Visited a small workshop that builds show figures to order for touring dinosaur exhibitions. They want an animatronic allosaur, about 4 m from nose to tail, and expect to build 30 a year.

**Look.** It stands in mid stride and need not walk. At rest it looks to its right, where visitors come in. After each show it returns to that pose and holds it with the power off.

**Movement**
- Head turns at least 20° each way, there and back in 6 to 10 s, and nods at least 10° each way.
- Jaw opens at least 25°. Eyes shut fully, and a blink takes under 0.8 s.
- Hands travel at least 100 mm. Flanks swell at least 15 mm.
- Tail sways at least 15° each way at its root and bends along its length.

**Size and site**
- No taller than 1.85 m, to pass hall doors upright. Under 180 kg with its base.
- Base within 2.0 x 1.2 m, hidden by 75 mm of loose ground cover. Some halls allow M12 floor anchors, many do not.
- Dusty indoor halls, 8 h a day, 2,000 running hours between overhauls.

**Visitors.** They get past barriers. Unanchored, it must not tip when someone leans on its side with 250 N at 1.2 m height. A child hanging on the snout with 100 N must break nothing.

**Supply.** Their control box stays: 24 V DC, 345 W of rated motor power, seven speed-controlled outputs and seven switch inputs. Its cable ends in a 24-way plug that mates with an MS3101 24-28 receptacle. No mains voltage in the figure.

**Service.** Any motor changed in the hall within half an hour, without cutting the skin.

**Cost.** About €6,000 to build, labour included. They saw, weld and paint themselves, and buy in whatever else makes sense.

## Design

**What pushes on it**

I estimate the figure at 135 kg. Heavy foam and hide could bring it to 158 kg, so I check tipping with the lower figure and strength with the higher.

The lean is 250 N x 1.2 m = 300 N m. With head and tail both swung right, the centre of mass moves about 0.15 m sideways. The base stands on four pads whose outer edges lie 504 mm from the middle, so the weight resists with 135 x 9.81 x (0.504 - 0.15) = 470 N m. Bolting each foot to the floor would save the base, but many halls forbid it. Where they allow it, the pads take M12 anchors.

**A stride that stands on one foot**

The head reaches far forward, so the mass above the base centres about 0.43 m ahead of the hips. The left foot stands at 0.42 m and carries nearly everything. Its post bends at the hip with 1,200 N x 0.42 m = 500 N m. A 60 x 60 x 2.5 square tube has a section modulus of about 10,100 mm³, which gives 50 MPa. The hips sit at 1,260 mm, and the back ends at 1,646 mm, under the height limit.

The base is 50 mm tube on 6 mm pads. Its rails end at 56 mm and its sole plates at 68 mm, under the ground cover. Each foot bolts down with four M12 in 20 mm holes, because base and skeleton are welded apart and will not match exactly.

The trunk is a truss of 30 x 30 x 2 tube, 250 mm deep between centre lines. All of this is S235, sawn or laser-cut and MIG-welded. Aluminium framing would save mass that the limit does not ask for, and needs a bracket at every joint. The cost aim decides for steel.

**Seven motions from 345 W**

Pneumatics would be lively: a 32 mm cylinder at 6 bar pushes 480 N. But the box supplies no air, and a compressor would have to tour too. Reversing servomotors need encoders and other drivers.

I use a brushed 24 V worm gearmotor for each motion, always running one way. It turns a crank that rocks a lever, so geometry sets the travel: asin(64/150) = 25° each way for the neck. A cam switch at each crank marks the rest pose, and the worm is meant to hold it. This needs one output and one input a motion, and it serves the cost aim.

Rated torque at mid-swing, after 5% loss, against my allowance:

- Neck turn: 30 x 150/64 gives 67 N m against 50. Inertia needs only about 5; the rest is for the skin.
- Jaw: 26 N m against 20, of which the jaw's weight takes about 9.
- Tail: 55 N m against 30.
- Arms: 38 N m against 8.
- Breathing: 7.6 N m at the crank against 3.
- Eyelids: 0.33 N m against 0.5. Only the short-time peak of 0.67 covers that, so the motor needs 0.27 N m within its 5 W.

**A head that wants to fall**

Neck, skull and jaw weigh about 24 kg, 0.62 m ahead of the nod axis: 145 N m. The 80 W nod motor gives 21 x 200/43 x 0.95 = 93 N m. Lifting the head by motor alone would take about 125 W and break the 345 W limit.

Two extension springs carry the weight instead. Each gives 2.7 N/mm and is stretched 112 mm, so the pair pulls 600 N at 240 mm above the axis: 144 N m. At either end of the nod they are about 65 N m out of balance, but there the crank is near dead centre and hardly feels it. For skin, friction and what the springs miss I allow 60 N m, against the motor's 93.

The springs pull on two masts, and a bridge ties these back to the 30 mm turn shaft. That shaft runs in two flanged units, 328 mm apart between ball centres. Head and hanging child make about 300 N m there, or 920 N a bearing. The neck is one 40 x 40 x 2 tube.

**A tail that bends with one motor**

A motor at each of three hinges needs two more outputs than the box has. One motor sways the root, on a 25 mm shaft in two flanged units. Two links then steer the outer segments: each runs from an anchor to a lever two segments further on. Those hinges are 8 mm shoulder screws in bronze bushes.

**Breathing, blinking and biting**

One crank with 14 mm throw rocks two paddles inside the flanks. Each turns 8.4° with its pad 140 mm below the pivot, which makes 20 mm. Between the second and fifth hoops the flank is glued only above and below, so it can move.

One small crank closes both lids. They travel about 60° over a 60° eye opening that they already cover by 10° at rest. The jaw turns on a 12 mm shaft in two 6001 bearings, whose seats are bored after the skull is welded.

**Skin that stretches and opens**

A glass-fibre shell would be tough but cannot cross a moving joint. Foam carved by hand needs no moulds, but its seams would differ on each of 30 figures, and zips need edges that meet. So all sections but the flat palate are foamed in moulds, and each gets a hide of stretch fabric and silicone. The foam is 26 mm on the trunk, 24 on the head, 20 on tail and legs, and 10 where it folds over the neck and tail joints.

At 25° of turn the outer side of the neck must lengthen by about 155 x 0.44 = 68 mm over 494 mm. Five pleats right through the sleeve give most of that length. The sleeve is fast only at trunk and head.

Rod hoops, with stays and stringers, hold the skin in shape. The pair at the tail's root is 8 mm rod on 12 mm stays, because the fold works them at every sway; the others are 6 mm. Teeth, claws and eyes are printed in resin, gums and paddle pads in PA12. At this volume they repay no injection mould.

**One cable up the leg**

Eighteen cores of 1.5 mm² climb the right leg: seven for drivers, seven for switches, four for the supply. At the 28.8 A peak each supply core carries 7.2 A. A board in the pelvis gives every drive its own fuse and plug. Leads to the head hang in a loop at the turn and bow over the nod.

**Building and opening it**

The base comes first, then the welded skeleton, paddles, tail, arms, neck and wiring. The frame can run bare before trunk and tail skins go on, except for the nod, whose springs need the head's weight against them, and for jaw and lids, which come with the head. The head follows on four M10 bolts and an 8-pin plug, and the neck sleeve closes last.

A belly flap opens to the turn and arm drives, a back flap to tail, breathing and fuses. The neck sleeve opens to the nod drive and head bolts, the palate to jaw and lids. All close with zips.

**Against the brief**

- Length: met, 4.1 m along the body for about 4. Height: met, 1.65 m under 1.85.
- Base: met, 1.81 x 1.01 m over plugs and pads, within 2.0 x 1.2, and 7 mm below the cover.
- Mass: met on estimate, 135 to 158 kg against 180; to be weighed.
- Head: geometry gives 25° and 12° each way for 20° and 10°, 7.5 s there and back for 6 to 10. Jaw 30° for 25°, hands about 180 mm for 100, tail 20° for 15° at the root, bent at two more hinges. All met on the bare frame; to be tested under skin.
- Eyes shut: to be tested; the lids pass the edge of the opening by only about 1°, so their rods must be set to close further. Blink: 0.6 s for 0.8 at rated speed, not shown on an overloaded motor.
- Flanks: 20 mm at the paddle for 15; to be tested through the foam.
- Rest pose: met, 28° to the right. With power off: to be tested, and the motor maker must confirm that the worms lock.
- Leaning: met on estimate, 470 against 300 N m.
- Snout: to be tested. The S355 snout loop sees about 180 MPa, half its yield, but its welds near the open ends of the snout bar must still be worked out before release, and the nod gearbox's maker must confirm that it holds up to 30 N m against 21 rated and 42 peak.
- Fingers caught in the jaw: open; its closing force must be worked out.
- Supply: met, 345 W, seven outputs and inputs, the mating receptacle, 24 V only.
- Half-hour motor change: zips open toward every drive; taking each motor out through them is to be tested and timed.
- Dust and 2,000 hours: main bearings are sealed, and the jaw's must be too. Fatigue of the spring hooks over 1.8 million nods is to be calculated, but the life of motors, bushes and folds is to be tested.
- Cost: not costed; parts and hours must be summed against €6,000. One-way cranks, the linked tail, and sawn and laser-cut steel serve it.

The weak spots are the lid motor's missing torque, the skin's unknown stiffness, and a pose that loads one leg.

design.py (build123d, millimetres) builds the pieces and their assembly, and ends with product, the parts list, where each made piece names the folder of its shop programs. Its other words: bodies: what moves as one, the first standing still; joins: how the copies of a body hold; joints: a tree, each at 0 in the pose drawn; flexible: thin and springy; loops: pins that close a linkage; springs: their two ends; cables: drawn only; order: each copy with the way it comes from, and how far; show: about six seconds of the product at work; bends: pressed aside as the other moves; yearly: how many are made in a year; spec: the ratings, loads, sizes and flows of such a product; drives: what moves each axis. Part 1 of 4:

FILE: design.py
"""Animatronic allosaur: a welded steel skeleton, seven crank drives and a foam skin."""
import functools
import math
from bisect import bisect
from collections import defaultdict, namedtuple

from build123d import *
from build123d.topology import SkipClean

# x points forward and y to the animal's left; the hips stand over the origin.
# Neck and head are sized along the neck from the turn axis, the tail along its own curve.

# ---------------------------------------------------------------- axes
HIP_Z = 1260
TURN_X, NECK_YAW = 900, -28  # neck turn; at mid-swing the neck points to the right
NOD = (100, 1035.5)
JAW = (700, 1090)
EYE, EYE_Y = (1060, 1125), 102
SHOULDER = (750, 905)
TAIL_X, TAIL_PITCH = -300, 500  # sway axis, and from each hinge to the next
TAIL_YAWS = (8, 7, 7)  # the tail's curve at mid-swing
TRACK = 215  # from the middle to each leg
ARM_Y, ARM_SPLAY = 235, 11
RANGES = {"neck turn": (-25, 25), "neck nod": (-12, 12), "jaw": (-13, 17), "eyelids": (-51, 9), "arms": (-10, 10), "breathing": (0, 8.4), "tail sway": (-20, 20)}

# ---------------------------------------------------------------- sizes of the skin
WALL, HEAD_WALL, TAIL_WALL, LEG_WALL, FOLD_WALL = 26, 24, 20, 20, 10  # foam over the hoops, and where it flexes over a joint
ZIP, ZIP_DEPTHS = 3, (2, 9)  # a concealed zip lies in its seam, from and to this far under the surface
# Tail, trunk and neck: place along the spine, underside, top, half width.
BODY = [(-1868, 946, 962, 8), (-1845, 937, 976, 19), (-1700, 945, 1020, 36), (-1500, 970, 1090, 56), (-1300, 988, 1160, 80),
        (-1050, 1015, 1250, 103), (-800, 1042, 1358, 130), (-550, 1048, 1455, 162), (-300, 1020, 1527, 205), (-150, 955, 1574, 228),
        (0, 890, 1624, 245), (180, 855, 1646, 280), (330, 830, 1626, 300), (470, 808, 1574, 295), (600, 788, 1504, 270),
        (740, 768, 1414, 232), (830, 785, 1350, 210), (900, 830, 1326, 195), (1000, 900, 1324, 172), (1150, 945, 1332, 155),
        (1250, 957, 1334, 151), (1360, 964, 1344, 150), (1470, 965, 1372, 154)]
TAIL_SEAMS = (-1868, -1402, -1190, -950, -690, -528, -250)
TRUNK_ENDS, NECK_BEND, NECK_SEAM = (-250, 860), 1250, 1360
BELLY_FLAP, BACK_FLAP = (260, 690, 170), (-40, 570, 170)  # from, to, width; under the turn and arm drives, and left of the spine over the fuses and the tail and breathing drives
# Head and jaw: station, upper point, lower point, half width, fullness, narrowing toward the top.
HEAD = [(2, 460, 1344, 460, 964, 150, 2, 0), (3, 580, 1376, 555, 965, 155, 2.1, 0.02), (4, 700, 1390, 635, 955, 167, 2.3, 0.1), (5, 808, 1360, 700, 925, 174, 2.6, 0.14),
        (6, 900, 1298, 760, 890, 170, 3.2, 0.1), (7, 990, 1268, 820, 870, 163, 4.6, 0.06), (8, 1070, 1212, 880, 840, 154, 5, 0.03),
        (9, 1150, 1158, 935, 800, 141, 5, 0.04), (10, 1204, 1076, 990, 755, 125, 4.4, 0.1), (11, 1248, 998, 1055, 710, 109, 3.5, 0.18),
        (12, 1285, 930, 1120, 680, 95, 3, 0.24), (13, 1312, 878, 1183, 664, 80, 2.9, 0.24), (14, 1325, 848, 1238, 660, 58, 2.6, 0.18),
        (15, 1329, 814, 1273, 676, 35, 2.4, 0.12), (16, 1323, 774, 1302, 721, 10, 2.2, 0.1)]
LOWER_JAW = [(0, 590, 1150, 505, 1000, 62, 2.2, -0.2), (1, 672, 1185, 556, 962, 118, 2.5, -0.26), (2, 752, 1165, 622, 895, 146, 2.7, -0.26),
             (3, 824, 1058, 694, 828, 144, 2.9, -0.22), (4, 889, 940, 768, 774, 130, 3, -0.2), (5, 962, 886, 826, 730, 116, 3.2, -0.2),
             (6, 992, 810, 868, 690, 102, 3.4, -0.18), (7, 1010, 740, 906, 647, 91, 3.6, -0.16), (8, 1036, 666, 945, 600, 84, 3.6, -0.16),
             (9, 1064, 598, 982, 548, 78, 3.4, -0.14), (10, 1092, 549, 1018, 507, 66, 3, -0.12), (11, 1113, 514, 1070, 492, 28, 2.4, 0)]
LIP = [(715, 1112), (745, 1098), (822, 1026), (900, 962), (958, 944), (1002, 912), (1024, 850), (1056, 796), (1111, 758), (1172, 734), (1231, 717), (1282, 700), (1350, 680)]
# Limbs: height, back, front, distance from the middle, half width.
RIGHT_LEG = [(58, -452, -208, 215, 122), (150, -450, -212, 215, 119), (230, -448, -214, 215, 114), (340, -458, -175, 215, 124),
             (450, -392, -130, 215, 114), (600, -355, -22, 215, 130), (750, -300, 72, 215, 136), (900, -238, 140, 215, 138),
             (1050, -225, 138, 197, 156), (1200, -225, 124, 179, 163), (1330, -204, 114, 163, 155), (1440, -168, 104, 150, 127), (1520, -80, 40, 140, 40)]
LEFT_LEG = [(58, 298, 542, 215, 122), (150, 301, 539, 215, 119), (230, 305, 535, 215, 114), (340, 295, 545, 215, 120),
            (450, 288, 528, 215, 112), (600, 222, 520, 215, 122), (750, 178, 520, 215, 132), (900, 85, 470, 215, 138),
            (1050, -80, 370, 197, 156), (1200, -185, 260, 179, 166), (1330, -200, 170, 163, 155), (1440, -168, 110, 150, 127), (1520, -80, 40, 140, 40)]
ARM = [(452, 1015, 1068, 323, 40), (480, 1000, 1080, 318, 50), (520, 980, 1062, 310, 44), (560, 945, 1030, 302, 35), (610, 875, 975, 292, 37),
       (670, 805, 912, 281, 42), (740, 762, 868, 267, 49), (820, 730, 852, 252, 54), (905, 680, 850, 235, 70), (990, 668, 840, 218, 76),
       (1050, 682, 822, 207, 58), (1090, 720, 775, 199, 20)]
# Relief, seen from the side: height (negative for a hollow), half width, and the line that it follows.
TRUNK_MARKS = [
    (40, 62, (630, 1300), (675, 1220), (695, 1180)), (26, 55, (760, 1100), (765, 1060)),  # shoulder blade, and its blend into the arm
    (-12, 26, (575, 1280), (600, 1120), (630, 960)),  # crease behind it
    (38, 55, (-40, 1510), (120, 1500)),  # crest of the hip
    (20, 24, (150, 1440), (185, 1200), (240, 1020), (340, 915)),  # flank fold
    (-16, 34, (215, 1440), (250, 1220), (295, 1060)),
    (-12, 75, (480, 1330), (490, 1210)),  # hollow over the ribs
    (12, 34, (200, 1570), (400, 1530), (560, 1450), (700, 1350)),  # muscle beside the spine
    (-6, 16, (425, 1110), (410, 1145), (370, 1145), (355, 1110), (370, 1080), (410, 1080), (425, 1110)),
    (-5, 16, (480, 1115), (455, 1175), (390, 1205), (325, 1175)),  # whorl on the flank
    *[(-7, 15, (305 + 8 * k, 1075 - 52 * k), (365 + 6 * k, 1026 - 50 * k), (435 + 8 * k, 1030 - 51 * k), (495 + 34 * k, 1075 - 48 * k)) for k in range(4)],  # belly wrinkles round it
    *[(-6, 16, (340 + 62 * k, 1590 - 27 * k), (300 + 58 * k, 1490 - 24 * k)) for k in range(6)]]  # ribs across the muscle of the back
HEAD_MARKS = [
    (-26, 42, (1030, 1150), (1075, 1105), (1025, 1045)),  # orbit
    (12, 20, (975, 1215), (1040, 1200), (1110, 1150), (1165, 1090)),  # brow
    (10, 20, (965, 1170), (960, 1070), (1000, 985)),  # bar behind the eye
    (9, 18, (1140, 1060), (1060, 995)),  # bar before the eye
    (5, 9, (1022, 1125), (1045, 1085), (1090, 1080)),  # bag under the eye
    (-4, 8, (1004, 1140), (1010, 1085), (1045, 1060), (1105, 1066)), (-6, 9, (988, 1160), (984, 1075), (1030, 1032), (1130, 1072)),  # wrinkles round it
    (-22, 36, (875, 1185), (860, 1120)), (-12, 20, (895, 1140), (945, 1165)),  # temple
    (14, 28, (770, 1120), (810, 1230), (900, 1255)),  # back of the skull
    (12, 28, (780, 1105), (880, 1025), (975, 975)),  # cheek
    (-17, 42, (1140, 985), (1190, 905)),  # hollow of the snout
    (-15, 10, (1294, 858), (1296, 840)), (5, 24, (1290, 860), (1294, 838)),  # nostril and its rim
    (-10, 22, (690, 1300), (680, 1140)),  # crease behind the head
    *[(-4, 8, (1085 + 36 * k, 900 - 8 * k), (1100 + 32 * k, 830 - 12 * k), (1112 + 27 * k, 785 - 11 * k)) for k in range(5)],  # lip wrinkles
    (-13, 22, (585, 1335), (545, 1220), (500, 1140)),  # last fold of the neck
    (8, 20, (460, 1092), (660, 1125))]  # edge of the throat
JAW_MARKS = [
    (9, 26, (735, 1045), (860, 925)),  # jaw muscle
    (-9, 22, (915, 880), (935, 860)),
    *[(-5, 11, (690 + 52 * k, 950 - 40 * k), (725 + 50 * k, 850 - 38 * k)) for k in range(4)]]  # wrinkles
RIGHT_LEG_MARKS = [(14, 36, (-90, 1420), (-130, 1200), (-110, 960)), (-13, 26, (-20, 1400), (-55, 1180), (-45, 930)), (12, 36, (40, 1380), (15, 1150), (25, 900)),  # thigh muscles
                   *[(-4, 15, (-220 - 30 * k, 850 - 62 * k), (60 - 36 * k, 790 - 62 * k)) for k in range(6)],  # wrinkles of knee and shin
                   *[(-3, 15, (-80, 1000 + 62 * k), (10, 940 + 62 * k), (130, 920 + 62 * k)) for k in range(5)],  # and of the thigh
                   *[(-4, 15, (-440, 290 - 50 * k), (-210, 270 - 45 * k)) for k in range(2)]]
LEFT_LEG_MARKS = [(14, 36, (-90, 1420), (-50, 1200), (120, 960)), (-13, 26, (-20, 1400), (40, 1180), (220, 930)), (12, 36, (50, 1380), (150, 1150), (330, 900)),
                  *[(-4, 15, (220, 790 - 62 * k), (500, 810 - 62 * k)) for k in range(6)],
                  *[(-3, 15, (150 - 50 * k, 900 + 56 * k), (420 - 42 * k, 960 + 56 * k)) for k in range(5)],
                  *[(-4, 15, (310, 290 - 50 * k), (530, 270 - 45 * k)) for k in range(2)]]
LEGS = {-1: (RIGHT_LEG, RIGHT_LEG_MARKS), 1: (LEFT_LEG, LEFT_LEG_MARKS)}
ARM_MARKS = [(-4, 12, (700, 1045 - 50 * k), (860, 1025 - 50 * k)) for k in range(7)]
FOLD_COUNT, FOLD_DEPTH, FOLD_SINK, FOLD_SLANT = 5, 24, 14, 0.2  # the neck's pleats go through its wall, and unfold as it turns
THROAT_EDGE = (-0.66, -0.4, 8)  # the ridge that they run out in: its place on the half height at trunk and head, and how far it stands out
# Pointed pieces: height, offset, half length and half width of each section.
LARGE_TOOTH = [(0, 0, 13, 9), (18, 0, 14, 10), (40, -4, 11, 8), (58, -12, 2, 1.5)]
MIDDLE_TOOTH = [(0, 0, 12, 8), (14, 0, 13, 9), (32, -3, 10, 7), (47, -9, 2, 1.5)]
SMALL_TOOTH = [(0, 0, 9, 6), (8, 0, 9, 6.5), (18, -1, 6, 4.5), (27, -4, 1.5, 1.2)]
HAND_CLAW = [(0, 0, 13, 11), (16, 1, 13, 11), (38, -3, 9, 7), (60, -14, 1.5, 1.2)]
TOE_CLAW = [(0, 0, 24, 22), (22, 1, 23, 20), (52, -8, 15, 12), (82, -26, 2, 2)]
FINGER = [(0, 0, 20, 15), (14, 1, 19, 16), (30, 0, 15, 13)]
TOE = [(111, 10, 52, 46), (135, 4, 43, 43), (165, 1, 39, 43), (195, 0, 27, 26)]
HORN = [(-40, 0, 80, 26), (0, 0, 70, 33), (40, 0, 48, 26), (80, 0, 23, 13), (112, 0, 3, 3)]
CREST = [(0, 4, 16, 8), (25, 10, 40, 17), (75, 8, 40, 17), (150, 0, 28, 14), (220, 0, 18, 11), (262, 0, 6, 5)]
TONGUE = [(0, 0, 9, 30), (50, 4, 14, 44), (150, 8, 18, 42), (230, 8, 14, 32), (275, 12, 5, 10)]
TONGUE_BED = (0, 10)  # it lies between these of the lower teeth
# Teeth of one side: size, root along the neck, root to the side, lean.
UPPER_TEETH = [("Small", 1019, 122, 0), ("Small", 1033, 118, 0), ("Middle", 1051, 112, 5), ("Middle", 1076, 106, 10), ("Large", 1102, 100, 12), ("Large", 1130, 95, 14),
               ("Large", 1159, 88, 16), ("Large", 1188, 81, 16), ("Large", 1216, 72, 12), ("Large", 1242, 58, 6), ("Large", 1261, 38, 0), ("Middle", 1271, 12, -6)]
# The same for the lower jaw: size, station, root to the side, lean. As the mouth shuts, they pass inside the upper teeth.
LOWER_TEETH = [("Small", 5.9, 68, 0), ("Small", 6.2, 67, 0), ("Small", 6.5, 66, 0), ("Small", 6.8, 66, 0), ("Small", 7.1, 66, 0), ("Small", 7.4, 66, 0), ("Middle", 7.8, 65, 0),
               ("Middle", 8.22, 63, 0), ("Middle", 8.64, 59, 0), ("Middle", 9.08, 55, 0), ("Middle", 9.6, 48, 0), ("Large", 10.12, 36, 4), ("Large", 10.52, 13, 6)]
TOOTH_SPLAY, TOOTH_SINK = 11, 1  # the upper teeth lean outward; each tooth stands in a flat seat of its gum
TOOTH_ROOT, GUM, BOND_GAP = (12, 6, 9), (16, 16), 0.15  # length, width and depth of a root; width and depth of a gum
HAND_CLAW_ROOT, TOE_CLAW_ROOT = (14, 9, 24), (28, 18, 60)
TOE_Z, TOE_TURNS = 100, (-50, -4, 42)
ARM_LEAD = {-1: -3, 1: 9}  # the left arm is carried further forward than the right

# ---------------------------------------------------------------- sizes of the skeleton, all of it under the skin or the ground cover
BASE_TUBE, END_TUBE, POST_TUBE, PELVIS_TUBE, TRUSS_TUBE, NECK_TUBE, TIP_TUBE = (50, 3), (50, 2), (60, 2.5), (60, 3), (30, 2), (40, 2), (20, 1.5)  # side, wall
TAIL_TUBES = (TRUSS_TUBE, (25, 1.5), TIP_TUBE)
SNOUT_BAR_TUBE = (20, 2.5)  # a heavy wall: the whole snout hangs on its two open ends
SNOUT_TUBE, LIMB_TUBE, SLEEVE_TUBE = (16, 1.5), (20, 2), (10, 1)  # diameter, wall
THICK, THIN, TRAY = 6, 4, 2  # plates
HOOP_ROD, STRINGER_ROD, HOOP_GAP, FIT_UP, TACK = 6, 5, 1, 0.1, 0.04  # crossing rods sink into each other by TACK
PLAIN_RODS, ROOT_RODS = (HOOP_ROD, HOOP_ROD), (8, 12)  # a hoop and its stay; those on each side of the tail's root bend its fold at every swing
WINDOW_PLAY = {60: 1.5, 20: 0.8}  # of a tube in its window, for the scatter of EN 10219 and EN 10305-5; one corner locates it
CLEAR = {3: 3.4, 5: 5.5, 6: 6.6, 8: 9, 10: 11, 14: 15.5}  # clearance holes
WASHERS = {5: (10, 1, 5.3), 10: (20, 2, 10.5), 12: (35, 5, 13)}  # outside, thickness, bore: ISO 7089, and DIN 6340 at the feet
BASE_X, BASE_W = (-600, 1200), 900
PAD, ANCHOR_HOLE = (110, 70), 14  # for M12 floor anchors
FOOT, SOLE_T, FOOT_T, FOOT_BOLTS, HIP_PLATE = 160, 12, 8, 120, (84, 68)
FOOT_HOLE = 20  # each foot may stand 4 off its place
DRAIN, VENT, VENT_AT = 40, 4, 60
CABLE_POST, BUNDLE = 60, 32  # length of the rods that the harness is tied to; diameter round rod and harness
MAIN_CABLE, MOTOR_CABLE, SWITCH_CABLE = 15, 7, 4.5
RAIL_Z = THICK + BASE_TUBE[0] / 2
SOLE_Z = THICK + BASE_TUBE[0]
POST_Z = (SOLE_Z + SOLE_T + FOOT_T, HIP_Z - POST_TUBE[0] / 2)
POSTS = {-1: [(-330, POST_Z[0]), (-330, 340), (-50, 880), (0, POST_Z[1] - FOOT_T)], 1: [(420, POST_Z[0]), (420, 340), (350, 800), (0, POST_Z[1] - FOOT_T)]}  # foot, ankle, knee, hip
TRUSS_Y, LOWER_Z, UPPER_Z = 75, 965, POST_Z[1] - TRUSS_TUBE[0] / 2
TRUSS_HALF = TRUSS_TUBE[0] / 2
TRUSS_SIDE, TRUSS_GAP = TRUSS_Y + TRUSS_HALF, UPPER_Z - LOWER_Z - TRUSS_TUBE[0]
UPPER_X, LOWER_X, UPRIGHT_X = (-240, 855), (60, 855), (75, 335, 535)
TIES = [(-150, UPPER_Z), (535, UPPER_Z), (75, LOWER_Z), (335, LOWER_Z)]
DECK_Z, BULKHEAD_X, KEEL_Y = 1350, 414, -26  # faces that the tail, breathing and head motors bolt to
BOARD_X, BOARD, BOARD_RADIUS, BOARD_HOLES, STANDOFF = 150, (130, 170, 1.6), 3, (118, 104), 12
VOLTS, FUSES = 24, {"Arm": 2, "Turn": 5, "Breath": 2, "Tail": 4, "Nod": 5, "Jaw": 4, "Lid": 0.5}  # amps; slow TR5 fuses that plug in
POLE_PITCH, HEADER_HEIGHT = 5.08, 12
# Headers on the terminal board: place and poles.
HEADERS = {"Main": (-48, 0, 18), **{name: (48, 23.5 * (k - 3), 4) for k, name in enumerate(FUSES)}}
FLANGE_AT, FLANGE, FLANGE_BOLTS = (600, 1150), 120, 90
NECK_SLOPE = math.degrees(math.atan2(FLANGE_AT[1] - NOD[1], FLANGE_AT[0] - THICK - NOD[0]))
PILLOW_Y = 62
RIB_LAP, RIB_UNDER_EYES = 14, 14  # the flange's ribs reach down the sides of the neck beam, and end below the nuts of the eye bolts
SPRING_Y, SPRING_Z, SPRING_BAR_X, EYE_REACH = 20, 1276, 104, 23  # the hooks bear at EYE_REACH from the plates
EYE_BOLT, HOOK_SAG = (8, 18, 9, 40), 0.9  # DIN 444: thread and hole, eye, its thickness, length; a hook's curve within the eye
SPRING = {"wire": 4.5, "outer": 34.4, "active_coils": 58, "free_length": 326}  # the pair pulls 600 N and carries the head's 145 N m
SPRING_X = (SPRING_BAR_X + THICK + EYE_REACH, FLANGE_AT[0] - THICK - EYE_REACH)
SNOUT_ROOT, SNOUT_SLOPE, SNOUT_BEND = (790, 1150), -38.5, 40
SNOUT_LOOP = [(10.7, 138), (310, 111), (490, 68), (669, 0)]  # place and half width of its corners; loop and arches lie against the skin, which is glued to them
ARCHES = {"Brow arch": (110, 192, 109), "Face arch": (330, 188, 86), "Nose arch": (480, 130, 42)}  # place along the loop, height, half width at the top
JAW_SLOPE, JAW_LOOP, JAW_HOUSING, JAW_HUB, JAW_SHAFT = -57, (72, 55, 596), (38, -52, 58), (25, 24), 12
EYE_R, EYE_POLES, LID_R, LID_SPAN, LID_SHAFT, LID_FLAT = 22, 32, (23, 25), 80, 4, 0.5  # the ball is flat at its poles, where the lid is hinged
CUP_R, CUP_BACK, CUP_SCREWS, EYE_STAND = (26, 28.5), 23, (30, 40), 34  # the cups stand on a plate, EYE_STAND behind the eyes
EYE_OPENING, LID_DROOP = 60, 10  # the angle of the eye that shows, and how much of it the lid covers as drawn
ARM_HUB, ARM_PATH = (30, 30), [(750, 235, 890), (750, 235, 846), (812, 267, 738), (995, 303, 555), (1036, 317, 484)]
PADDLE_HINGE, PADDLE_LEVER, PADDLE_AT, PADDLE_R = (222, 1335), 192, (31, -140), 90  # each pad swells its flank by 20
PAD_DOME, PAD_WALL = 18, 2
KNUCKLE, KNUCKLE_LIFT, FORK_GAP, FORK_BACK, LUG_BORE = (30, 39), 0.4, 44, 28, 8.1  # a fork hangs on its upper bush, with its end play below
DROP_THREAD = (8, 14, 19)  # size, tapped depth, drilled depth
TAIL_Z, TAIL_HUB, TIP_END = (1275, 1222, 1055), (35, 76), (290, 1008)  # spine heights at the three hinges; root block; end of the last spine
TAIL_ANCHORS, TAIL_LEVERS, DROP_POST = ((-348, 45), (462, 25)), (90, -45), 20  # each follower link runs from an anchor to a lever two segments on

# ---------------------------------------------------------------- sizes of the bought units
HEXAGONS = {3: (5.5, 2, 2.4), 6: (10, 4, 5.2), 8: (13, 5.3, 6.8), 10: (16, 6.4, 8.4), 12: (18, 7.5, 10.8), 14: (21, 8.8, 12.8)}  # across flats, head, nut
CAP_HEADS, BUTTON_HEADS = {3: 5.5, 8: 13, 10: 16}, {3: 5.7, 5: 9.5, 6: 10.5}
Unit = namedtuple("Unit", "length width bolts hole flange hub middle seat ring short outer rim bolt")
UCFL = {15: Unit(113, 60, 90, 12, 12, 25.5, 15, 47, 31, 12.7, 17, 28.2, 10),  # UCFL202
        25: Unit(130, 68, 99, 16, 14, 27, 16, 52, 34.1, 14.3, 17, 33.7, 14),  # UCFL205
        30: Unit(148, 80, 117, 16, 14, 31, 18, 62, 38.1, 15.9, 19, 39.7, 14)}  # UCFL206
GRUB_END, SHIM = 4.6, 1
UCP = Unit(140, 38, 105, 13, 15, 24, 36.5, 52, 34.1, 14.3, 17, 33.7, 10)  # UCP205
YOKE_Z = NOD[1] - UCP.middle
BALL_BEARING = (12, 28, 8, 17)  # 6001: bore, outside, width, inner ring
BEARING_SEAT = BALL_BEARING[1] - 0.01  # M7; shoulders, sleeve and hubs locate the bearings
RodEnd = namedtuple("RodEnd", "width eye head ball reach tapped neck flats collar spacer spacer_d")
ROD_ENDS = {3: RodEnd(6, 4.5, 12, 7.94, 21, 10, 6.5, 7, 3, 4, 6), 8: RodEnd(12, 9, 22, 15.88, 36, 16, 12.5, 14, 5, 3, 12), 10: RodEnd(14, 10.5, 26, 19.05, 43, 20, 15, 17, 6.5, 5, 14)}
Gearmotor = namedtuple("Gearmotor", "length width height end can can_length offset shaft out key holes screw deep crank_t hub_r boss")
LARGE = Gearmotor(100, 84, 60, 42, 63, 115, 22, 14, 19, 5, (64, 64), 6, 12, 10, 19, 8)
SMALL = Gearmotor(80, 70, 50, 35, 56, 90, 18, 12, 19, 4, (52, 52), 6, 12, 10, 17, 0)
MICRO = Gearmotor(46, 32, 25, 14.5, 24.4, 31, 0, 6, 18.5, 0, (18, 22), 3, 5, 6, 8, 0)
SWITCH, SWITCH_HOLES, PACKER = (27.8, 15.9, 10.3), [(-11.1, 5.15), (11.1, -5.15)], 6  # V3 microswitch
LEAF_ROOT, LEAF_CLICK, OVERTRAVEL = (-13, 8.9), (12, 10.4), 0.8  # the crank comes from the lever's root and presses it on past its click, to 0.5 short of its stop
PACKER_SCREWS, PACKER_TRAVEL = [(-2, -16), (10, -16)], 5  # each switch is set to its crank in the slots of its packer
SPRING_PIN = 5  # ISO 8752; 130 N m on the arm shaft, 220 N m on the tail shaft
# Circular connectors: shell, length, cable clamp, rings of pins.
MAIN_SOCKET, HEAD_SOCKET, CONTACT, PLUG_DEPTH = (38, 88, 28, ((13, 14), (8, 8), (3, 2))), (26, 56, 22, ((7, 8),)), 1.6, 14


def polar(radius, angle, about=(0, 0)):
    return (about[0] + radius * math.cos(math.radians(angle)), about[1] + radius * math.sin(math.radians(angle)))


def heading(a, b):
    return math.degrees(math.atan2(b[1] - a[1], b[0] - a[0]))


def meet(a, radius_a, b, radius_b, side=1):
    """Where two circles cross, to the left of the line from a to b, or with side -1 to its right."""
    d = math.dist(a, b)
    return polar(radius_a, heading(a, b) + side * math.degrees(math.acos((d * d + radius_a ** 2 - radius_b ** 2) / (2 * d * radius_a))), a)


def less(point, origin):
    return (point[0] - origin[0], point[1] - origin[1])


def spot(place, point):
    return tuple((place * Pos(*point)).position)[:2]


class Drive:
    """A crank and rocker, laid out on the motor's mounting face. Unless its centre is given, the crank stands in line with the two ends of the lever's swing, so both strokes take the same time.

    The crank turns the way of sense. At the angle rest it clicks its switch, so the figure parks as it stands here, with its skin unstrained."""

    def __init__(self, motor, bolt, pivot, lever, angle, throw, rod, side, motor_turn, rest, sense=1, centre=None):
        self.motor, self.bolt, self.pivot, self.lever, self.throw, self.rod = motor, bolt, pivot, lever, throw, rod
        self.centre = centre or polar(rod, angle + 90 * side, polar(math.sqrt(lever ** 2 - throw ** 2), angle, pivot))
        self.crank_pin = polar(throw, rest, self.centre)
        self.pin = meet(pivot, lever, self.crank_pin, rod, -side)
        self.angle = heading(pivot, self.pin)
        self.motor_at = Pos(*self.centre) * Rot(0, 0, motor_turn + 180)
        slope = math.radians(heading(LEAF_ROOT, LEAF_CLICK))
        turn = rest + sense * math.degrees(math.acos(math.cos(slope) * (1 - OVERTRAVEL / throw)) - slope)
        reach = throw + ROD_ENDS[bolt].head / 2 + LEAF_CLICK[1] - OVERTRAVEL
        self.switch_at = Pos(*polar(reach, turn, self.centre)) * Rot(0, 0, turn + 90) * Rot(0, 90 - 90 * sense, 0) * Pos(-LEAF_CLICK[0], 0)
        self.motor_screws = [spot(self.motor_at, p) for p in corners(*motor.holes)]
        self.switch_screws, self.packer_screws = ([spot(self.switch_at, p) for p in holes] for holes in (SWITCH_HOLES, PACKER_SCREWS))

    def stacked(self, z, thickness):
        """The place of packer or switch, which are turned over for a crank that runs clockwise."""
        return Pos(0, 0, z + thickness / 2) * self.switch_at * Pos(0, 0, -thickness / 2)

    def holes(self, origin):
        """What the motor and its rest switch need in their plate."""
        spots = [(self.centre, 2 * self.motor.shaft + self.motor.boss / 2), *[(p, CLEAR[self.motor.screw]) for p in self.motor_screws], *[(p, 5) for p in self.packer_screws]]
        return [(less(p, origin), d) for p, d in spots]


def corners(length, width):
    return [(x * length / 2, y * width / 2) for x, y in ((-1, -1), (1, -1), (1, 1), (-1, 1))]


BREATH = {side: Drive(SMALL, 8, (side * PADDLE_HINGE[0], PADDLE_HINGE[1]), lever=PADDLE_LEVER, angle=90 + 90 * side, throw=14, rod=115, side=-side,
                      motor_turn=-90, rest=90, centre=(0, 1445)) for side in (1, -1)}
LIDS = {side: Drive(MICRO, 3, (-side * EYE_Y, 0), lever=19.5, angle=-90 * side, throw=10, rod=100, side=1, motor_turn=-90, rest=236, centre=(0, 0)) for side in (-1, 1)}
DRIVES = {"Turn": Drive(LARGE, 10, (TURN_X, 0), lever=150, angle=125, throw=64, rod=195, side=1, motor_turn=180, rest=119),
          "Nod": Drive(LARGE, 10, NOD, lever=200, angle=80, throw=43, rod=195, side=-1, motor_turn=13, rest=252.5),
          "Jaw": Drive(SMALL, 8, JAW, lever=100, angle=121, throw=26, rod=150, side=-1, motor_turn=-40, rest=132.5),
          "Lid": LIDS[-1],
          "Arm": Drive(SMALL, 8, SHOULDER, lever=79, angle=70, throw=14, rod=290, side=1, motor_turn=158, rest=69),
          "Breath": BREATH[1],
          "Tail": Drive(LARGE, 10, (TAIL_X, 0), lever=150, angle=-48, throw=52, rod=160, side=1, motor_turn=0, rest=-54, sense=-1)}


# ---------------------------------------------------------------- sculpted forms
def row_at(rows, key):
    """The row at key, on curves that pass through the given rows and never overshoot them."""
    k = min(max(bisect([r[0] for r in rows], key) - 1, 0), len(rows) - 2)

    def rate(i, c):
        i = min(max(i, 0), len(rows) - 2)
        return (rows[i + 1][c] - rows[i][c]) / (rows[i + 1][0] - rows[i][0])

    def slope(i, c):
        p, q = rate(i - 1, c), rate(i, c)
        return 2 * p * q / (p + q) if p * q > 0 else 0

    h = rows[k + 1][0] - rows[k][0]
    t = (key - rows[k][0]) / h
    return [(1 + 2 * t) * (1 - t) ** 2 * rows[k][c] + t * (1 - t) ** 2 * h * slope(k, c) + t * t * (3 - 2 * t) * rows[k + 1][c] + t * t * (t - 1) * h * slope(k + 1, c)
            for c in range(1, len(rows[0]))]


def steps(first, last, count):
    return [first + (last - first) * k / count for k in range(count + 1)]


def ease(value, start, end):
    t = min(max((value - start) / (end - start), 0), 1)
    return t * t * (3 - 2 * t)


def relief(marks, x, z):
    """How far the ridges and hollows lift the skin at one place of the side view."""
    def distance(a, b):
        dx, dz = b[0] - a[0], b[1] - a[1]
        t = min(max(((x - a[0]) * dx + (z - a[1]) * dz) / (dx * dx + dz * dz), 0), 1)
        return math.hypot(x - a[0] - t * dx, z - a[1] - t * dz)

    return sum(height * math.exp(-(min(map(distance, line, line[1:])) / width) ** 2) for height, width, *line in marks)


def swung(point, about_x, angle):
    c, s = polar(1, angle)
    x, y, z = point
    return (about_x + (x - about_x) * c - y * s, (x - about_x) * s + y * c, z)


def pleat(u, s):
    """How far the neck's folds lift its skin; they lean forward, and run out above the throat."""
    along = (u - TRUNK_ENDS[1]) / (NECK_SEAM - TRUNK_ENDS[1])
    if not 0 < along < 1:
        return 0
    (back, front, ridge), swell = THROAT_EDGE, math.sin(math.pi * along)
    over = s - back - (front - back) * along
    wave = FOLD_DEPTH * math.sin(math.pi * FOLD_COUNT * (along - FOLD_SLANT * s * swell ** 2)) ** 2 - FOLD_SINK * swell
    return wave * ease(over, -0.05, 0.35) + ridge * swell * math.exp(-(over / 0.18) ** 2)


def body_point(u, angle, wall=0):
    """A point of tail, trunk or neck: u along the spine, angle round it from the left flank upward; with wall, of the room inside."""
    low, high, half = row_at(BODY, u)
    c, s = polar(1, angle)
    fold = pleat(u, s)
    y, z = (half - wall + fold) * c, (low + high) / 2 + ((high - low) / 2 - wall + fold / 2) * s
    if not wall and TRUNK_ENDS[0] < u < TRUNK_ENDS[1]:
        y += relief(TRUNK_MARKS, u, z) * math.tanh(3 * c) * ease(u, TRUNK_ENDS[1], TRUNK_ENDS[1] - 60)
    x, middle, _ = swung((u, 0, z), TURN_X, NECK_YAW * ease(u, TRUNK_ENDS[1], TURN_X + NOD[0]))
    point = (*polar(y, 90 + NECK_YAW * ease(u, TRUNK_ENDS[1], NECK_BEND), (x, middle)), z)
    for k in (2, 1, 0):
        point = swung(point, TAIL_X - k * TAIL_PITCH, TAIL_YAWS[k] * ease(u, TAIL_SEAMS[6 - 2 * k], TAIL_SEAMS[5 - 2 * k]))
    return point


def fan_point(rows, marks, station, angle, wall=0):
    """A point of the head or the jaw, whose sections fan round the throat."""
    x1, z1, x0, z0, half, full, narrow = row_at(rows, station)
    c, s = polar(1, angle)
    reach = (abs(c) ** full + abs(s) ** full) ** (-1 / full)
    up = s * reach * (0.5 - wall / math.hypot(x1 - x0, z1 - z0))
    x, z = (x0 + x1) / 2 + (x1 - x0) * up, (z0 + z1) / 2 + (z1 - z0) * up
    lift = relief([m for m in marks if not wall or m[0] < -15], x, z) * (0.6 if wall else 1)
    return (x, (half * (1 - narrow * s * reach) - wall) * c * reach + lift * math.tanh(3 * c) * ease(station, rows[0][0], rows[0][0] + 0.4), z)


def limb_point(rows, marks, side, z, angle):
    back, front, out, half = row_at(rows, z)
    s, c = polar(1, angle)
    x = (back + front) / 2 + (front - back) / 2 * s
    return (x, side * (out + half * c + relief(marks, x, z) * ease(c, 0, 0.5)), z)


head_point = functools.partial(fan_point, HEAD, HEAD_MARKS)
jaw_point = functools.partial(fan_point, LOWER_JAW, JAW_MARKS)


def sculpt(point, stations, count, seam=-97, **more):
    """A smooth solid through one closed section at each station."""
    rings = [[point(s, angle, **more) for angle in steps(seam, seam + 360, count)[:-1]] for s in stations]
    return Solid.make_loft([Wire([Edge.make_spline(ring, periodic=True, parameters=list(range(count + 1)))]) for ring in rings])


def root_peg(sizes, gap=0):
    """An oblong peg under z = 0, or with a gap its socket."""
    length, width, depth = sizes
    with BuildPart() as part:
        with BuildSketch():
            SlotOverall(length + 2 * gap, width + 2 * gap)
        extrude(amount=-depth - 2 * gap)
    return part.part


def spike(rows, peg=None):
    """A tooth, claw or horn along z."""
    with BuildPart() as part:
        for z, offset, length, width in rows:
            with BuildSketch(Plane.XY.offset(z)):
                with BuildLine():
                    Spline([(offset + length * c, width * s) for c, s in (polar(1, 45 * k) for k in range(8))], periodic=True)
                make_face()
        loft()
        if peg:
            add(root_peg(peg))
            chamfer(part.faces().sort_by(Axis.Z)[0].edges(), 0.8)
    return part.part


def aim(origin, z_dir, x_dir):
    """A place whose z points along z_dir and whose x lies as near to x_dir as it can."""
    z, x = Vector(z_dir).normalized(), Vector(x_dir)
    return Plane(origin, x - z * x.dot(z), z).location


NECK = Pos(TURN_X, 0, 0) * Rot(0, 0, NECK_YAW)


def horn_place(side):
    return aim((1146, side * 110, 1164), (64, side * 50, 82), (1, 0, -1))


def crest_place(side):
    return aim((1186, side * 99, 1080), (130, side * -70, -220), (0.8, side * 0.45, 0.45))


def upper_tooth_place(x, y, lean):
    z, ahead = row_at(LIP, x)[0], row_at(LIP, x + 1)[0]
    slope = math.degrees(math.atan(z - ahead))
    return Pos(x, y, z) * Rot(0, slope + lean, 0) * Rot(180 + math.copysign(TOOTH_SPLAY, y), 0, 0)


def lower_tooth_place(station, y, lean):
    angle = min(steps(20, 90, 350), key=lambda a: abs(jaw_point(station, a)[1] - abs(y)))
    foot, ahead = (Vector(jaw_point(s, angle if y > 0 else 180 - angle)) for s in (station, station + 0.1))
    along = Vector(ahead.X - foot.X, 0, ahead.Z - foot.Z)
    return aim(foot, (-along.Z, 0, along.X), along) * Rot(0, -lean, 0)


def toe_place(rows, side, turn):
    _, back, front, out, _ = rows[0]
    return aim(((back + front) / 2, side * out, TOE_Z), (*polar(1, -side * turn), 0), (0, 0, 1))


def arm_place(side):
    return Pos(SHOULDER[0], 0, SHOULDER[1]) * Rot(0, -ARM_LEAD[side], 0) * Pos(-SHOULDER[0], 0, -SHOULDER[1])


def finger_place(side, k):
    z, back, front, out, _ = ARM[0]
    return arm_place(side) * aim(((back + front) / 2 + 8 - 12 * abs(k), side * out + 29 * k, z + 4), (0.05, 0.2 * k, -1), (1, 0, 0))


# ---------------------------------------------------------------- ways of building steel pieces
UP = (Align.CENTER, Align.CENTER, Align.MIN)
DOWN = (Align.CENTER, Align.CENTER, Align.MAX)
OVER = Rot(180, 0, 0)
TAILS = [Pos(TAIL_X, 0, 0) * Rot(0, 0, 180 + TAIL_YAWS[0])]
for yaw in TAIL_YAWS[1:]:
    TAILS.append(TAILS[-1] * Pos(TAIL_PITCH, 0, 0) * Rot(0, 0, yaw))


def side_view(y=0):
    """x forward, y up, z to the animal's right."""
    return Pos(0, y, 0) * Rot(90, 0, 0)


def front_view(x=0):
    """x to the animal's left, y up, z forward."""
    return Plane.YZ.offset(x).location


def tube(section, length, start=0, end=0, holes=()):
    """Square tube along x, its ends mitred about z; holes: mouth, way in, diameter, depth."""
    side, wall = section
    a, b = (side / 2 * math.tan(math.radians(mitre)) for mitre in (start, end))
    with BuildPart() as part:
        with BuildSketch(Plane.YZ.offset(-side)):
            RectangleRounded(side, side, 2 * wall)
            RectangleRounded(side - 2 * wall, side - 2 * wall, wall, mode=Mode.SUBTRACT)
        extrude(amount=length + 2 * side)
        with BuildSketch():
            Polygon((-a, -side / 2), (length - b, -side / 2), (length + b, side / 2), (a, side / 2), align=None)
        extrude(amount=side, both=True, mode=Mode.INTERSECT)
        for mouth, way, d, depth in holes:
            with Locations(Plane(mouth, z_dir=way)):
                Cylinder(d / 2, depth, align=UP, mode=Mode.SUBTRACT)
    return part.part


def vent(section):
    """Lets the air out of a tube that is welded shut at both ends."""
    return [((VENT_AT, 0, -section[0] / 2), (0, 0, 1), VENT, 2 * section[1])]


def plate(outline, thickness, holes=(), windows=(), radius=5):
    """Plate from z = 0 up, with rounded corners; holes: centre and diameter; windows: outline and corner radius."""
    with BuildPart() as part:
        with BuildSketch():
            for points, r, mode in [(outline, radius, Mode.ADD), *[(*window, Mode.SUBTRACT) for window in windows]]:
                with BuildLine():
                    FilletPolyline(points, radius=r, close=True)
                make_face(mode=mode)
            for centre, d in holes:
                with Locations(centre):
                    Circle(d / 2, mode=Mode.SUBTRACT)
        extrude(amount=thickness, dir=(0, 0, 1))
    return part.part


def bar(d, length, edge=0, bore=0):
    with BuildPart() as part:
        Cylinder(d / 2, length, align=UP)
        if edge:
            chamfer(part.edges().filter_by(GeomType.CIRCLE), edge)
        if bore:
            Cylinder(bore / 2, length, align=UP, mode=Mode.SUBTRACT)
    return part.part


def hub(side, length, bore, set_screw=0, pin=0):
    """A bored length of square bar, centred on z; the set screw enters from -y, and the cross pin lies along y."""
    with BuildPart() as part:
        Box(side, side, length)
        Cylinder(bore / 2, length, mode=Mode.SUBTRACT)
        chamfer(part.edges().filter_by(GeomType.CIRCLE).sort_by(Axis.Z)[-1], 0.5)
        with Locations(Plane.XZ):
            if set_screw:
                Cylinder(set_screw / 2, side / 2, align=UP, mode=Mode.SUBTRACT)
            if pin:
                Cylinder(pin / 2, side, mode=Mode.SUBTRACT)
    return part.part


def pinned_shaft(d, length, pins):
    """Ground to slide through its hubs and bearings, and never welded; pins: height and heading of each cross hole."""
    with BuildPart() as part:
        add(bar(d - 0.02, length, 1))
        with Locations(*[Plane((0, 0, z), z_dir=(*polar(1, turn), 0)) for z, turn in pins]):
            Cylinder(SPRING_PIN / 2, 2 * d, mode=Mode.SUBTRACT)
    return part.part


def bent(path, d, wall=0):
    with BuildPart() as part:
        with BuildSketch(Plane(path @ 0, z_dir=path % 0)):
            Circle(d / 2)
            if wall:
                Circle(d / 2 - wall, mode=Mode.SUBTRACT)
        sweep(path=path)
    return part.part


def bends(points, radius):
    """Straights through the points, with one bend at each."""
    points, edges = [Vector(p) for p in points], []
    start = points[0]
    for a, b, c in zip(points, points[1:], points[2:]):
        into, out = (b - a).normalized(), (c - b).normalized()
        setback = radius * math.tan(math.radians(into.get_angle(out)) / 2)
        edges += [Edge.make_line(start, b - into * setback), Edge.make_tangent_arc(b - into * setback, into, b + out * setback)]
        start = b + out * setback
    return Wire([*edges, Edge.make_line(start, points[-1])])


def hairpin(root, nose, length, start=0):
    """A tapering U that opens toward -x."""
    centre = (length - nose, 0)
    x, y = meet((start, root), math.sqrt(math.dist((start, root), centre) ** 2 - nose ** 2), centre, nose)
    return Wire([Edge.make_line((start, root), (x, y)), Edge.make_three_point_arc((x, y), (length, 0), (x, -y)), Edge.make_line((x, -y), (start, -root))])


def unit_holes(shaft, turn=90):
    return [(polar(side * UCFL[shaft].bolts / 2, turn), CLEAR[UCFL[shaft].bolt]) for side in (-1, 1)]


def tube_window(section, centre=(0, 0), turn=0):
    """A plate's window for a square tube, which lies in its lower rear corner."""
    side, wall = section
    place = Pos(*centre) * Rot(0, 0, turn) * Pos(WINDOW_PLAY[side] / 2 - FIT_UP, WINDOW_PLAY[side] / 2 - FIT_UP)
    return [spot(place, p) for p in corners(side + WINDOW_PLAY[side], side + WINDOW_PLAY[side])], 1.5 * wall


def both_sides(half):
    """An outline that is symmetric about x, from its half at +y."""
    return [*half, *[(x, -y) for x, y in reversed(half)]]


# ---------------------------------------------------------------- base and legs
CROSS_RAIL = BASE_W - 2 * BASE_TUBE[0]


def make_side_rail():
    return tube(BASE_TUBE, BASE_X[1] - BASE_X[0])


def make_cross_rail():
    return tube(BASE_TUBE, CROSS_RAIL, holes=vent(BASE_TUBE))


def make_end_rail():
    return tube(END_TUBE, CROSS_RAIL, holes=vent(END_TUBE))


def make_anchor_pad():
    return plate(corners(*PAD), THICK, [((PAD[0] / 2 - 24, 0), ANCHOR_HOLE)], radius=10)


def foot_plate(thickness, hole, windows=()):
    return plate(corners(FOOT, FOOT), thickness, [((0, 0), DRAIN), *[(p, hole) for p in corners(FOOT_BOLTS, FOOT_BOLTS)]], windows, radius=20)


def make_sole_plate():
    return foot_plate(SOLE_T, 12, [([(side * 50 + x, y) for x, y in corners(36, 76)], 10) for side in (-1, 1)])


def make_foot_plate():
    """Its wide holes take up the scatter of base and skeleton, which are welded apart."""
    return foot_plate(FOOT_T, FOOT_HOLE)


def make_hip_plate():
    """Covers the slanting end of a thigh post, so that it is welded all round."""
    return plate(corners(*HIP_PLATE), FOOT_T, [((0, 0), DRAIN)])


def make_leg_post(side, k):
    """Length k of a leg, from the foot up; the mitres halve the angles at ankle and knee."""
    points = POSTS[side]
    ways = [heading(a, b) for a, b in zip(points, points[1:])]
    cuts = [90, (ways[0] + ways[1]) / 2, (ways[1] + ways[2]) / 2, 90]
    return tube(POST_TUBE, math.dist(points[k], points[k + 1]), ways[k] - cuts[k], ways[k] - cuts[k + 1])


# ---------------------------------------------------------------- trunk frame
PELVIS = 2 * TRACK + POST_TUBE[0]
BRACE_RUN = UPRIGHT_X[1] - UPRIGHT_X[0] - 80
BRACE_SLOPE = math.degrees(math.atan2(TRUSS_GAP, BRACE_RUN))


def make_pelvis_beam():
    return tube(PELVIS_TUBE, PELVIS)


def make_pelvis_cap():
    """Keeps the beam square over the thigh."""
    return plate(corners(PELVIS_TUBE[0] - 2, PELVIS_TUBE[0] - 2), THICK, [((0, 0), DRAIN)])


def make_upper_longeron():
    return tube(TRUSS_TUBE, UPPER_X[1] - UPPER_X[0])


def make_lower_longeron():
    return tube(TRUSS_TUBE, LOWER_X[1] - LOWER_X[0])


def make_upright():
    return tube(TRUSS_TUBE, TRUSS_GAP, holes=vent(TRUSS_TUBE))


def make_tie():
    return tube(TRUSS_TUBE, 2 * (TRUSS_Y - TRUSS_HALF), holes=vent(TRUSS_TUBE))


def make_brace():
    return tube(TRUSS_TUBE, math.hypot(BRACE_RUN, TRUSS_GAP), 90 - BRACE_SLOPE, 90 - BRACE_SLOPE, vent(TRUSS_TUBE))


def make_gusset():
    low, high = UPPER_Z - 8 - HIP_Z, DECK_Z - THIN - HIP_Z
    return plate([(-125, low), (150, low), (150, low + 28), (40, high), (-125, high)], THIN, [((-80, 25), 60)], [tube_window(PELVIS_TUBE)], 3)


def make_neck_bearing_plate():
    """Open to the front, so that the yoke slides in with its shaft."""
    return plate(both_sides([(-23, 23), (42, 23), (42, 60), (16, 82), (-125, 82)]), THICK, [*unit_holes(30), ((-82, 0), 50)], radius=12)


def make_tail_bearing_plate():
    anchor = (less(TAIL_ANCHORS[0], (TAIL_X, 0)), 8)
    return plate(both_sides([(20, 20), (-64, 20), (-64, 62), (0, 82), (105, 82)]), THICK, [*unit_holes(25), anchor], radius=12)


def make_tail_deck():
    edge = TRUSS_SIDE + THIN + 6
    return plate(both_sides([(20, 20), (-44, 20), (-44, 70), (170, edge), (335, edge)]), THIN, [*unit_holes(25, -DECK_UNIT_TURN), ((105, 0), 90), *DRIVES["Tail"].holes((TAIL_X, 0))], radius=12)


def make_turn_motor_plate():
    drive, edge = DRIVES["Turn"], TRUSS_Y + 5
    return plate([(44, -edge), (44, edge), (-14, edge), (-42, 106), (-72, 90), (-44, 20), (-44, -edge)], THIN, drive.holes((drive.centre[0], 0)))


def make_arm_motor_plate():
    drive = DRIVES["Arm"]
    return plate(corners(84, UPPER_Z - LOWER_Z + 10), THIN, drive.holes((drive.centre[0], (UPPER_Z + LOWER_Z) / 2)))


def make_arm_hanger():
    top = LOWER_Z + 5 - SHOULDER[1]
    return plate([(-60, -32), (60, -32), (60, 20), (40, top), (-40, top), (-60, 20)], THIN, [((0, 0), 30), *unit_holes(15, 0)])


def make_bulkhead():
    """Carries the breathing drive, and the arch of the back over it."""
    y, z = PADDLE_HINGE[0], PADDLE_HINGE[1] - POST_Z[1]
    top = BACK_ARCH.place.position.Z + BACK_ARCH.height - POST_Z[1]
    half = [(TRUSS_SIDE - 5, 0), (y + 28, z - 16), (y + 25, z + 14), (46, z + 30), (34, 250), (16, top)]
    window = [(-70, 20), (70, 20), (170, z - 18), (0, z + 5), (-170, z - 18)]
    return plate([*half, *[(-u, v) for u, v in reversed(half)]], THIN, [((y, z), 6), ((-y, z), 6), *DRIVES["Breath"].holes((0, POST_Z[1]))], [(window, 4)], 4)


def make_board_tray():
    return plate(corners(BOARD[0] + 4, 2 * TRUSS_Y + 10), TRAY, [(p, CLEAR[3]) for p in corners(*BOARD_HOLES)], [(corners(90, 80), 10)])


# ---------------------------------------------------------------- hoops, stays and stringers
Hoop = namedtuple("Hoop", "place width height stay rod stay_rod", defaults=PLAIN_RODS)  # half sizes of the centre line; the stay's height above the middle; diameters


def body_hoop(frame, x, u, wall, stay_z, rods=PLAIN_RODS):
    low, high, half = row_at(BODY, u)
    inset = wall + rods[0] / 2
    return Hoop(frame * front_view(x) * Pos(0, (low + high) / 2), round(half - inset), round((high - low) / 2 - inset), stay_z - (low + high) / 2, *rods)


def trunk_hoop(x, rods=PLAIN_RODS):
    return body_hoop(Location(), x, x, WALL, UPPER_Z - TRUSS_HALF - rods[1] / 2, rods)


def spine_ends(k):
    """Side view of the spine tube of tail segment k."""
    start = (FORK_BACK + THICK if k else TAIL_HUB[0] / 2, TAIL_Z[k])
    return start, (TAIL_PITCH - KNUCKLE[0] / 2, TAIL_Z[k + 1]) if k < 2 else TIP_END


def beside(a, b, x, offset):
    """The height at x of a line that runs offset above the line from a to b."""
    return a[1] + (b[1] - a[1]) * (x - a[0]) / (b[0] - a[0]) + offset / math.cos(math.radians(heading(a, b)))


def tail_hoop(k, x, rods=PLAIN_RODS):
    on_spine = beside(*spine_ends(k), x + sum(rods) / 2, (TAIL_TUBES[k][0] + rods[1]) / 2)
    return body_hoop(TAILS[k], x, TAIL_X - k * TAIL_PITCH - x, TAIL_WALL, on_spine, rods)


def neck_hoop(x, clear=0):
    hoop = body_hoop(NECK, x, TURN_X + x, HEAD_WALL, beside(NOD, polar(1, NECK_SLOPE, NOD), x + HOOP_ROD, -(NECK_TUBE[0] + HOOP_ROD) / 2))
    return hoop._replace(width=hoop.width - clear)


def leg_hoop(side, z):
    back, front, out, half = row_at(LEGS[side][0], z)
    inset = LEG_WALL + HOOP_ROD / 2
    return Hoop(Pos((back + front) / 2, side * out, z), round((front - back) / 2 - inset), round(half - inset), side * (POST_TUBE[0] + HOOP_ROD) / 2)


HOOPS = {"Trunk": [trunk_hoop(-180, ROOT_RODS), *[trunk_hoop(x) for x in (-60, 240, 585, 705, 840)]],
         "Neck": [neck_hoop(x, FOLD_SINK) for x in (266, 440)],  # a guard that keeps the loose pleats off crank and springs
         "Tail": [tail_hoop(0, 240, ROOT_RODS), *[tail_hoop(k, x) for k, x in ((0, 375), (1, 162), (1, 375), (2, 115), (2, 260))]],
         "Leg": [leg_hoop(side, z) for side in (-1, 1) for z in (700, 480)]}
BACK_ARCH, ARCH_END = body_hoop(Location(), BULKHEAD_X - HOOP_ROD / 2, BULKHEAD_X, WALL, 0), 17  # over the paddles the hoop ends at this angle, so that the flanks are free
SKULL_HOOP_X, SKULL_STRUT = 482, ((FLANGE + HOOP_ROD) / 2, 40)  # each strut laps the edge of the skull flange here
SKULL_HOOP = neck_hoop(SKULL_HOOP_X)
# Pairs of struts from the frame to a trunk hoop: the hoop, the left one's foot, the way that the frame faces there, and the angle at which it meets the hoop.
STRUTS = [(0, (70, DECK_Z), 90, 70), (1, (88, DECK_Z), 90, 70), (2, (TRUSS_Y, POST_Z[1]), 90, 85), (3, (TRUSS_Y, POST_Z[1]), 90, 85), (4, (TRUSS_Y, POST_Z[1]), 90, 80),
          (2, (TRUSS_SIDE, LOWER_Z), 0, -39), (3, (TRUSS_SIDE, LOWER_Z), 0, -29), (5, (TRUSS_SIDE, LOWER_Z), 0, -22)]
STRINGER_ANGLES = (70, 110, 40, 140, -55, -125)
TIP_ANGLES = STRINGER_ANGLES[:2] + STRINGER_ANGLES[-2:]  # the tip of the tail has none on its flanks
STRINGER_OVERHANG = 8


def oval_radii(width, height):
    """An oval of four quarter arcs: the radius at top and bottom, and at the sides."""
    shift = (height - width) / (2 - math.sqrt(2))
    return height - shift, width + shift


def oval_point(hoop, angle):
    """The point of a hoop's centre line that faces the given way."""
    top, side = oval_radii(hoop.width, hoop.height)
    c, s = polar(1, angle)
    if abs(s) > abs(c):
        return polar(top, angle, (0, math.copysign(1, s) * (hoop.height - top)))
    return polar(side, angle, (math.copysign(1, c) * (hoop.width - side), 0))


def oval_path(hoop, turns):
    return Wire([Edge.make_three_point_arc(*(oval_point(hoop, t) for t in (a, (a + b) / 2, b))) for a, b in zip(turns, turns[1:])])


def hoop_path(hoop):
    gap = math.degrees(HOOP_GAP / oval_radii(hoop.width, hoop.height)[0])
    return oval_path(hoop, [-90, -45, 45, 135, 225, 270 - gap])


def back_arch_path():
    return oval_path(BACK_ARCH, [ARCH_END, 45, 135, 180 - ARCH_END])


def make_back_arch():
    return bent(back_arch_path(), HOOP_ROD)


def make_hoop(section, k):
    return bent(hoop_path(HOOPS[section][k]), HOOPS[section][k].rod)


def stay_length(hoop):
    """A stay laps the front of its hoop at both ends."""
    quarter = [oval_point(hoop, angle)[::-1] for angle in range(0, 86, 5)]
    return round(2 * row_at(quarter, abs(hoop.stay))[0]) + 3


def make_stay(section, k):
    return bar(HOOPS[section][k].stay_rod, stay_length(HOOPS[section][k]))


def strut_ends(k):
    """A strut stands on the frame, and laps the front of its hoop."""
    hoop, foot, _, angle = STRUTS[k]
    return less(foot, (0, HOOPS["Trunk"][hoop].place.position.Z)), oval_point(HOOPS["Trunk"][hoop], angle)


def strut_mitre(k):
    return round(abs(heading(*strut_ends(k)) - STRUTS[k][2]))


def make_trunk_strut(k):
    with BuildPart() as part:
        Cylinder(HOOP_ROD / 2, 2 * round(math.dist(*strut_ends(k)) + 2))
        split(bisect_by=Plane.XY.rotated((0, strut_mitre(k), 0)))
    return part.part


def make_skull_hoop():
    return bent(hoop_path(SKULL_HOOP), HOOP_ROD)


def skull_strut_angle():
    """Seen along the neck, a strut runs square to its hoop."""
    return heading((SKULL_HOOP.width - oval_radii(SKULL_HOOP.width, SKULL_HOOP.height)[1], 0), SKULL_STRUT)


def skull_strut_path():
    foot, knee = Vector(math.dist(SKULL_STRUT, oval_point(SKULL_HOOP, skull_strut_angle())), 0), Vector(0, 0, FLANGE_AT[0] + 1 - SKULL_HOOP_X)
    return bends([foot + (knee - foot).normalized() * HOOP_ROD / 2, knee, knee + Vector(0, 0, 3 * HOOP_ROD)], 2 * HOOP_ROD)


def make_skull_strut():
    return bent(skull_strut_path(), HOOP_ROD)

def stringer_points(hoops, angle):
    """Where a stringer crosses the outside of each hoop."""
    on = [(h.place * Pos(*oval_point(h, angle))).position for h in hoops]
    out = (hoops[0].place * Pos(*polar(1, angle))).position - hoops[0].place.position
    axis = Plane(hoops[0].place).z_dir
    rises = [(b - a).dot(out) / abs((b - a).dot(axis)) for a, b in zip(on, on[1:])]
    steepest = [max(before, -after, 0) for before, after in zip(rises[:1] + rises, rises + rises[-1:])]
    return [p + out * ((h.rod + STRINGER_ROD) / 2 * math.hypot(1, rise) - TACK) for h, p, rise in zip(hoops, on, steepest)]


def trunk_stringer_path(k):
    points = stringer_points(sorted([*HOOPS["Trunk"], *[BACK_ARCH] * (STRINGER_ANGLES[k] > 0)], key=lambda hoop: hoop.place.position.X), STRINGER_ANGLES[k])
    for end, near in ((0, 1), (-1, -2)):
        points[end] += (points[end] - points[near]).normalized() * STRINGER_OVERHANG
    snug = Vector(0, *polar(TACK, STRINGER_ANGLES[k]))  # bent a little tight, so that it bears on every hoop
    return bends([p - snug - Vector(0, 0, HIP_Z) for p in points], 2 * STRINGER_ROD)


def make_trunk_stringer(k):
    return bent(trunk_stringer_path(k), STRINGER_ROD)


def stringer_length(hoops):
    return round(max((b - a).length for a, b in (stringer_points(hoops, angle) for angle in STRINGER_ANGLES))) + STRINGER_OVERHANG


def make_neck_stringer():
    return bar(STRINGER_ROD, stringer_length(HOOPS["Neck"]))


def make_tail_stringer(k):
    return bar(STRINGER_ROD, stringer_length(HOOPS["Tail"][2 * k:2 * k + 2]))


def make_cable_post():
    return bar(HOOP_ROD, CABLE_POST)


# ---------------------------------------------------------------- yoke and neck
TURN_SEATS = (LOWER_Z - TRUSS_HALF - THICK, UPPER_Z + TRUSS_HALF + THICK)
SHAFT_OUT = 42  # a shaft's end beyond the seat of its flanged unit
MAST_Y, BRIDGE_Z = NECK_TUBE[0] / 2 + LARGE.out - THICK, YOKE_Z + 170
NOD_SHAFT, BEAM_HEEL = 2 * PILLOW_Y + 44, 24
NECK_BEAM_HOLES = [((BEAM_HEEL, 0, NECK_TUBE[0] / 2), (0, 0, -1), 25, NECK_TUBE[0])]


def make_turn_shaft():
    return bar(30, TURN_SEATS[1] - TURN_SEATS[0] + 2 * SHAFT_OUT, 1)


def make_yoke_plate():
    """Carries the pillow blocks, and is the lever of the turn drive."""
    drive = DRIVES["Turn"]
    way = drive.angle - NECK_YAW
    pin, wide = polar(drive.lever, way), PILLOW_Y + 21
    outline = [(NOD[0] + 72, wide), (22, wide), (-10, 42), polar(22, way - 45, pin), polar(22, way + 45, pin), (-26, -26), (22, -wide), (NOD[0] + 72, -wide)]
    bolts = [((NOD[0] + x, y), CLEAR[10]) for x, y in corners(UCP.bolts, 2 * PILLOW_Y)]
    return plate(outline, THICK, [((0, 0), 30.2), (pin, 10), ((NOD[0] + 22, 0), 56), *bolts], radius=12)


def make_mast():
    """The fixed lever of the nod drive; it also anchors the balance springs."""
    pin, top = less(DRIVES["Nod"].pin, (0, YOKE_Z)), SPRING_Z + 16 - YOKE_Z
    outline = [(24, 0), (80, 0), (80, 62), (pin[0] + 16, 200), (pin[0] + 16, pin[1] + 12), (SPRING_BAR_X + 16, pin[1] + 18), (SPRING_BAR_X + 14, top), (SPRING_BAR_X - 8, top), (SPRING_BAR_X - 8, 215), (24, 80)]
    return plate(outline, THICK, [(pin, 10)], radius=3)
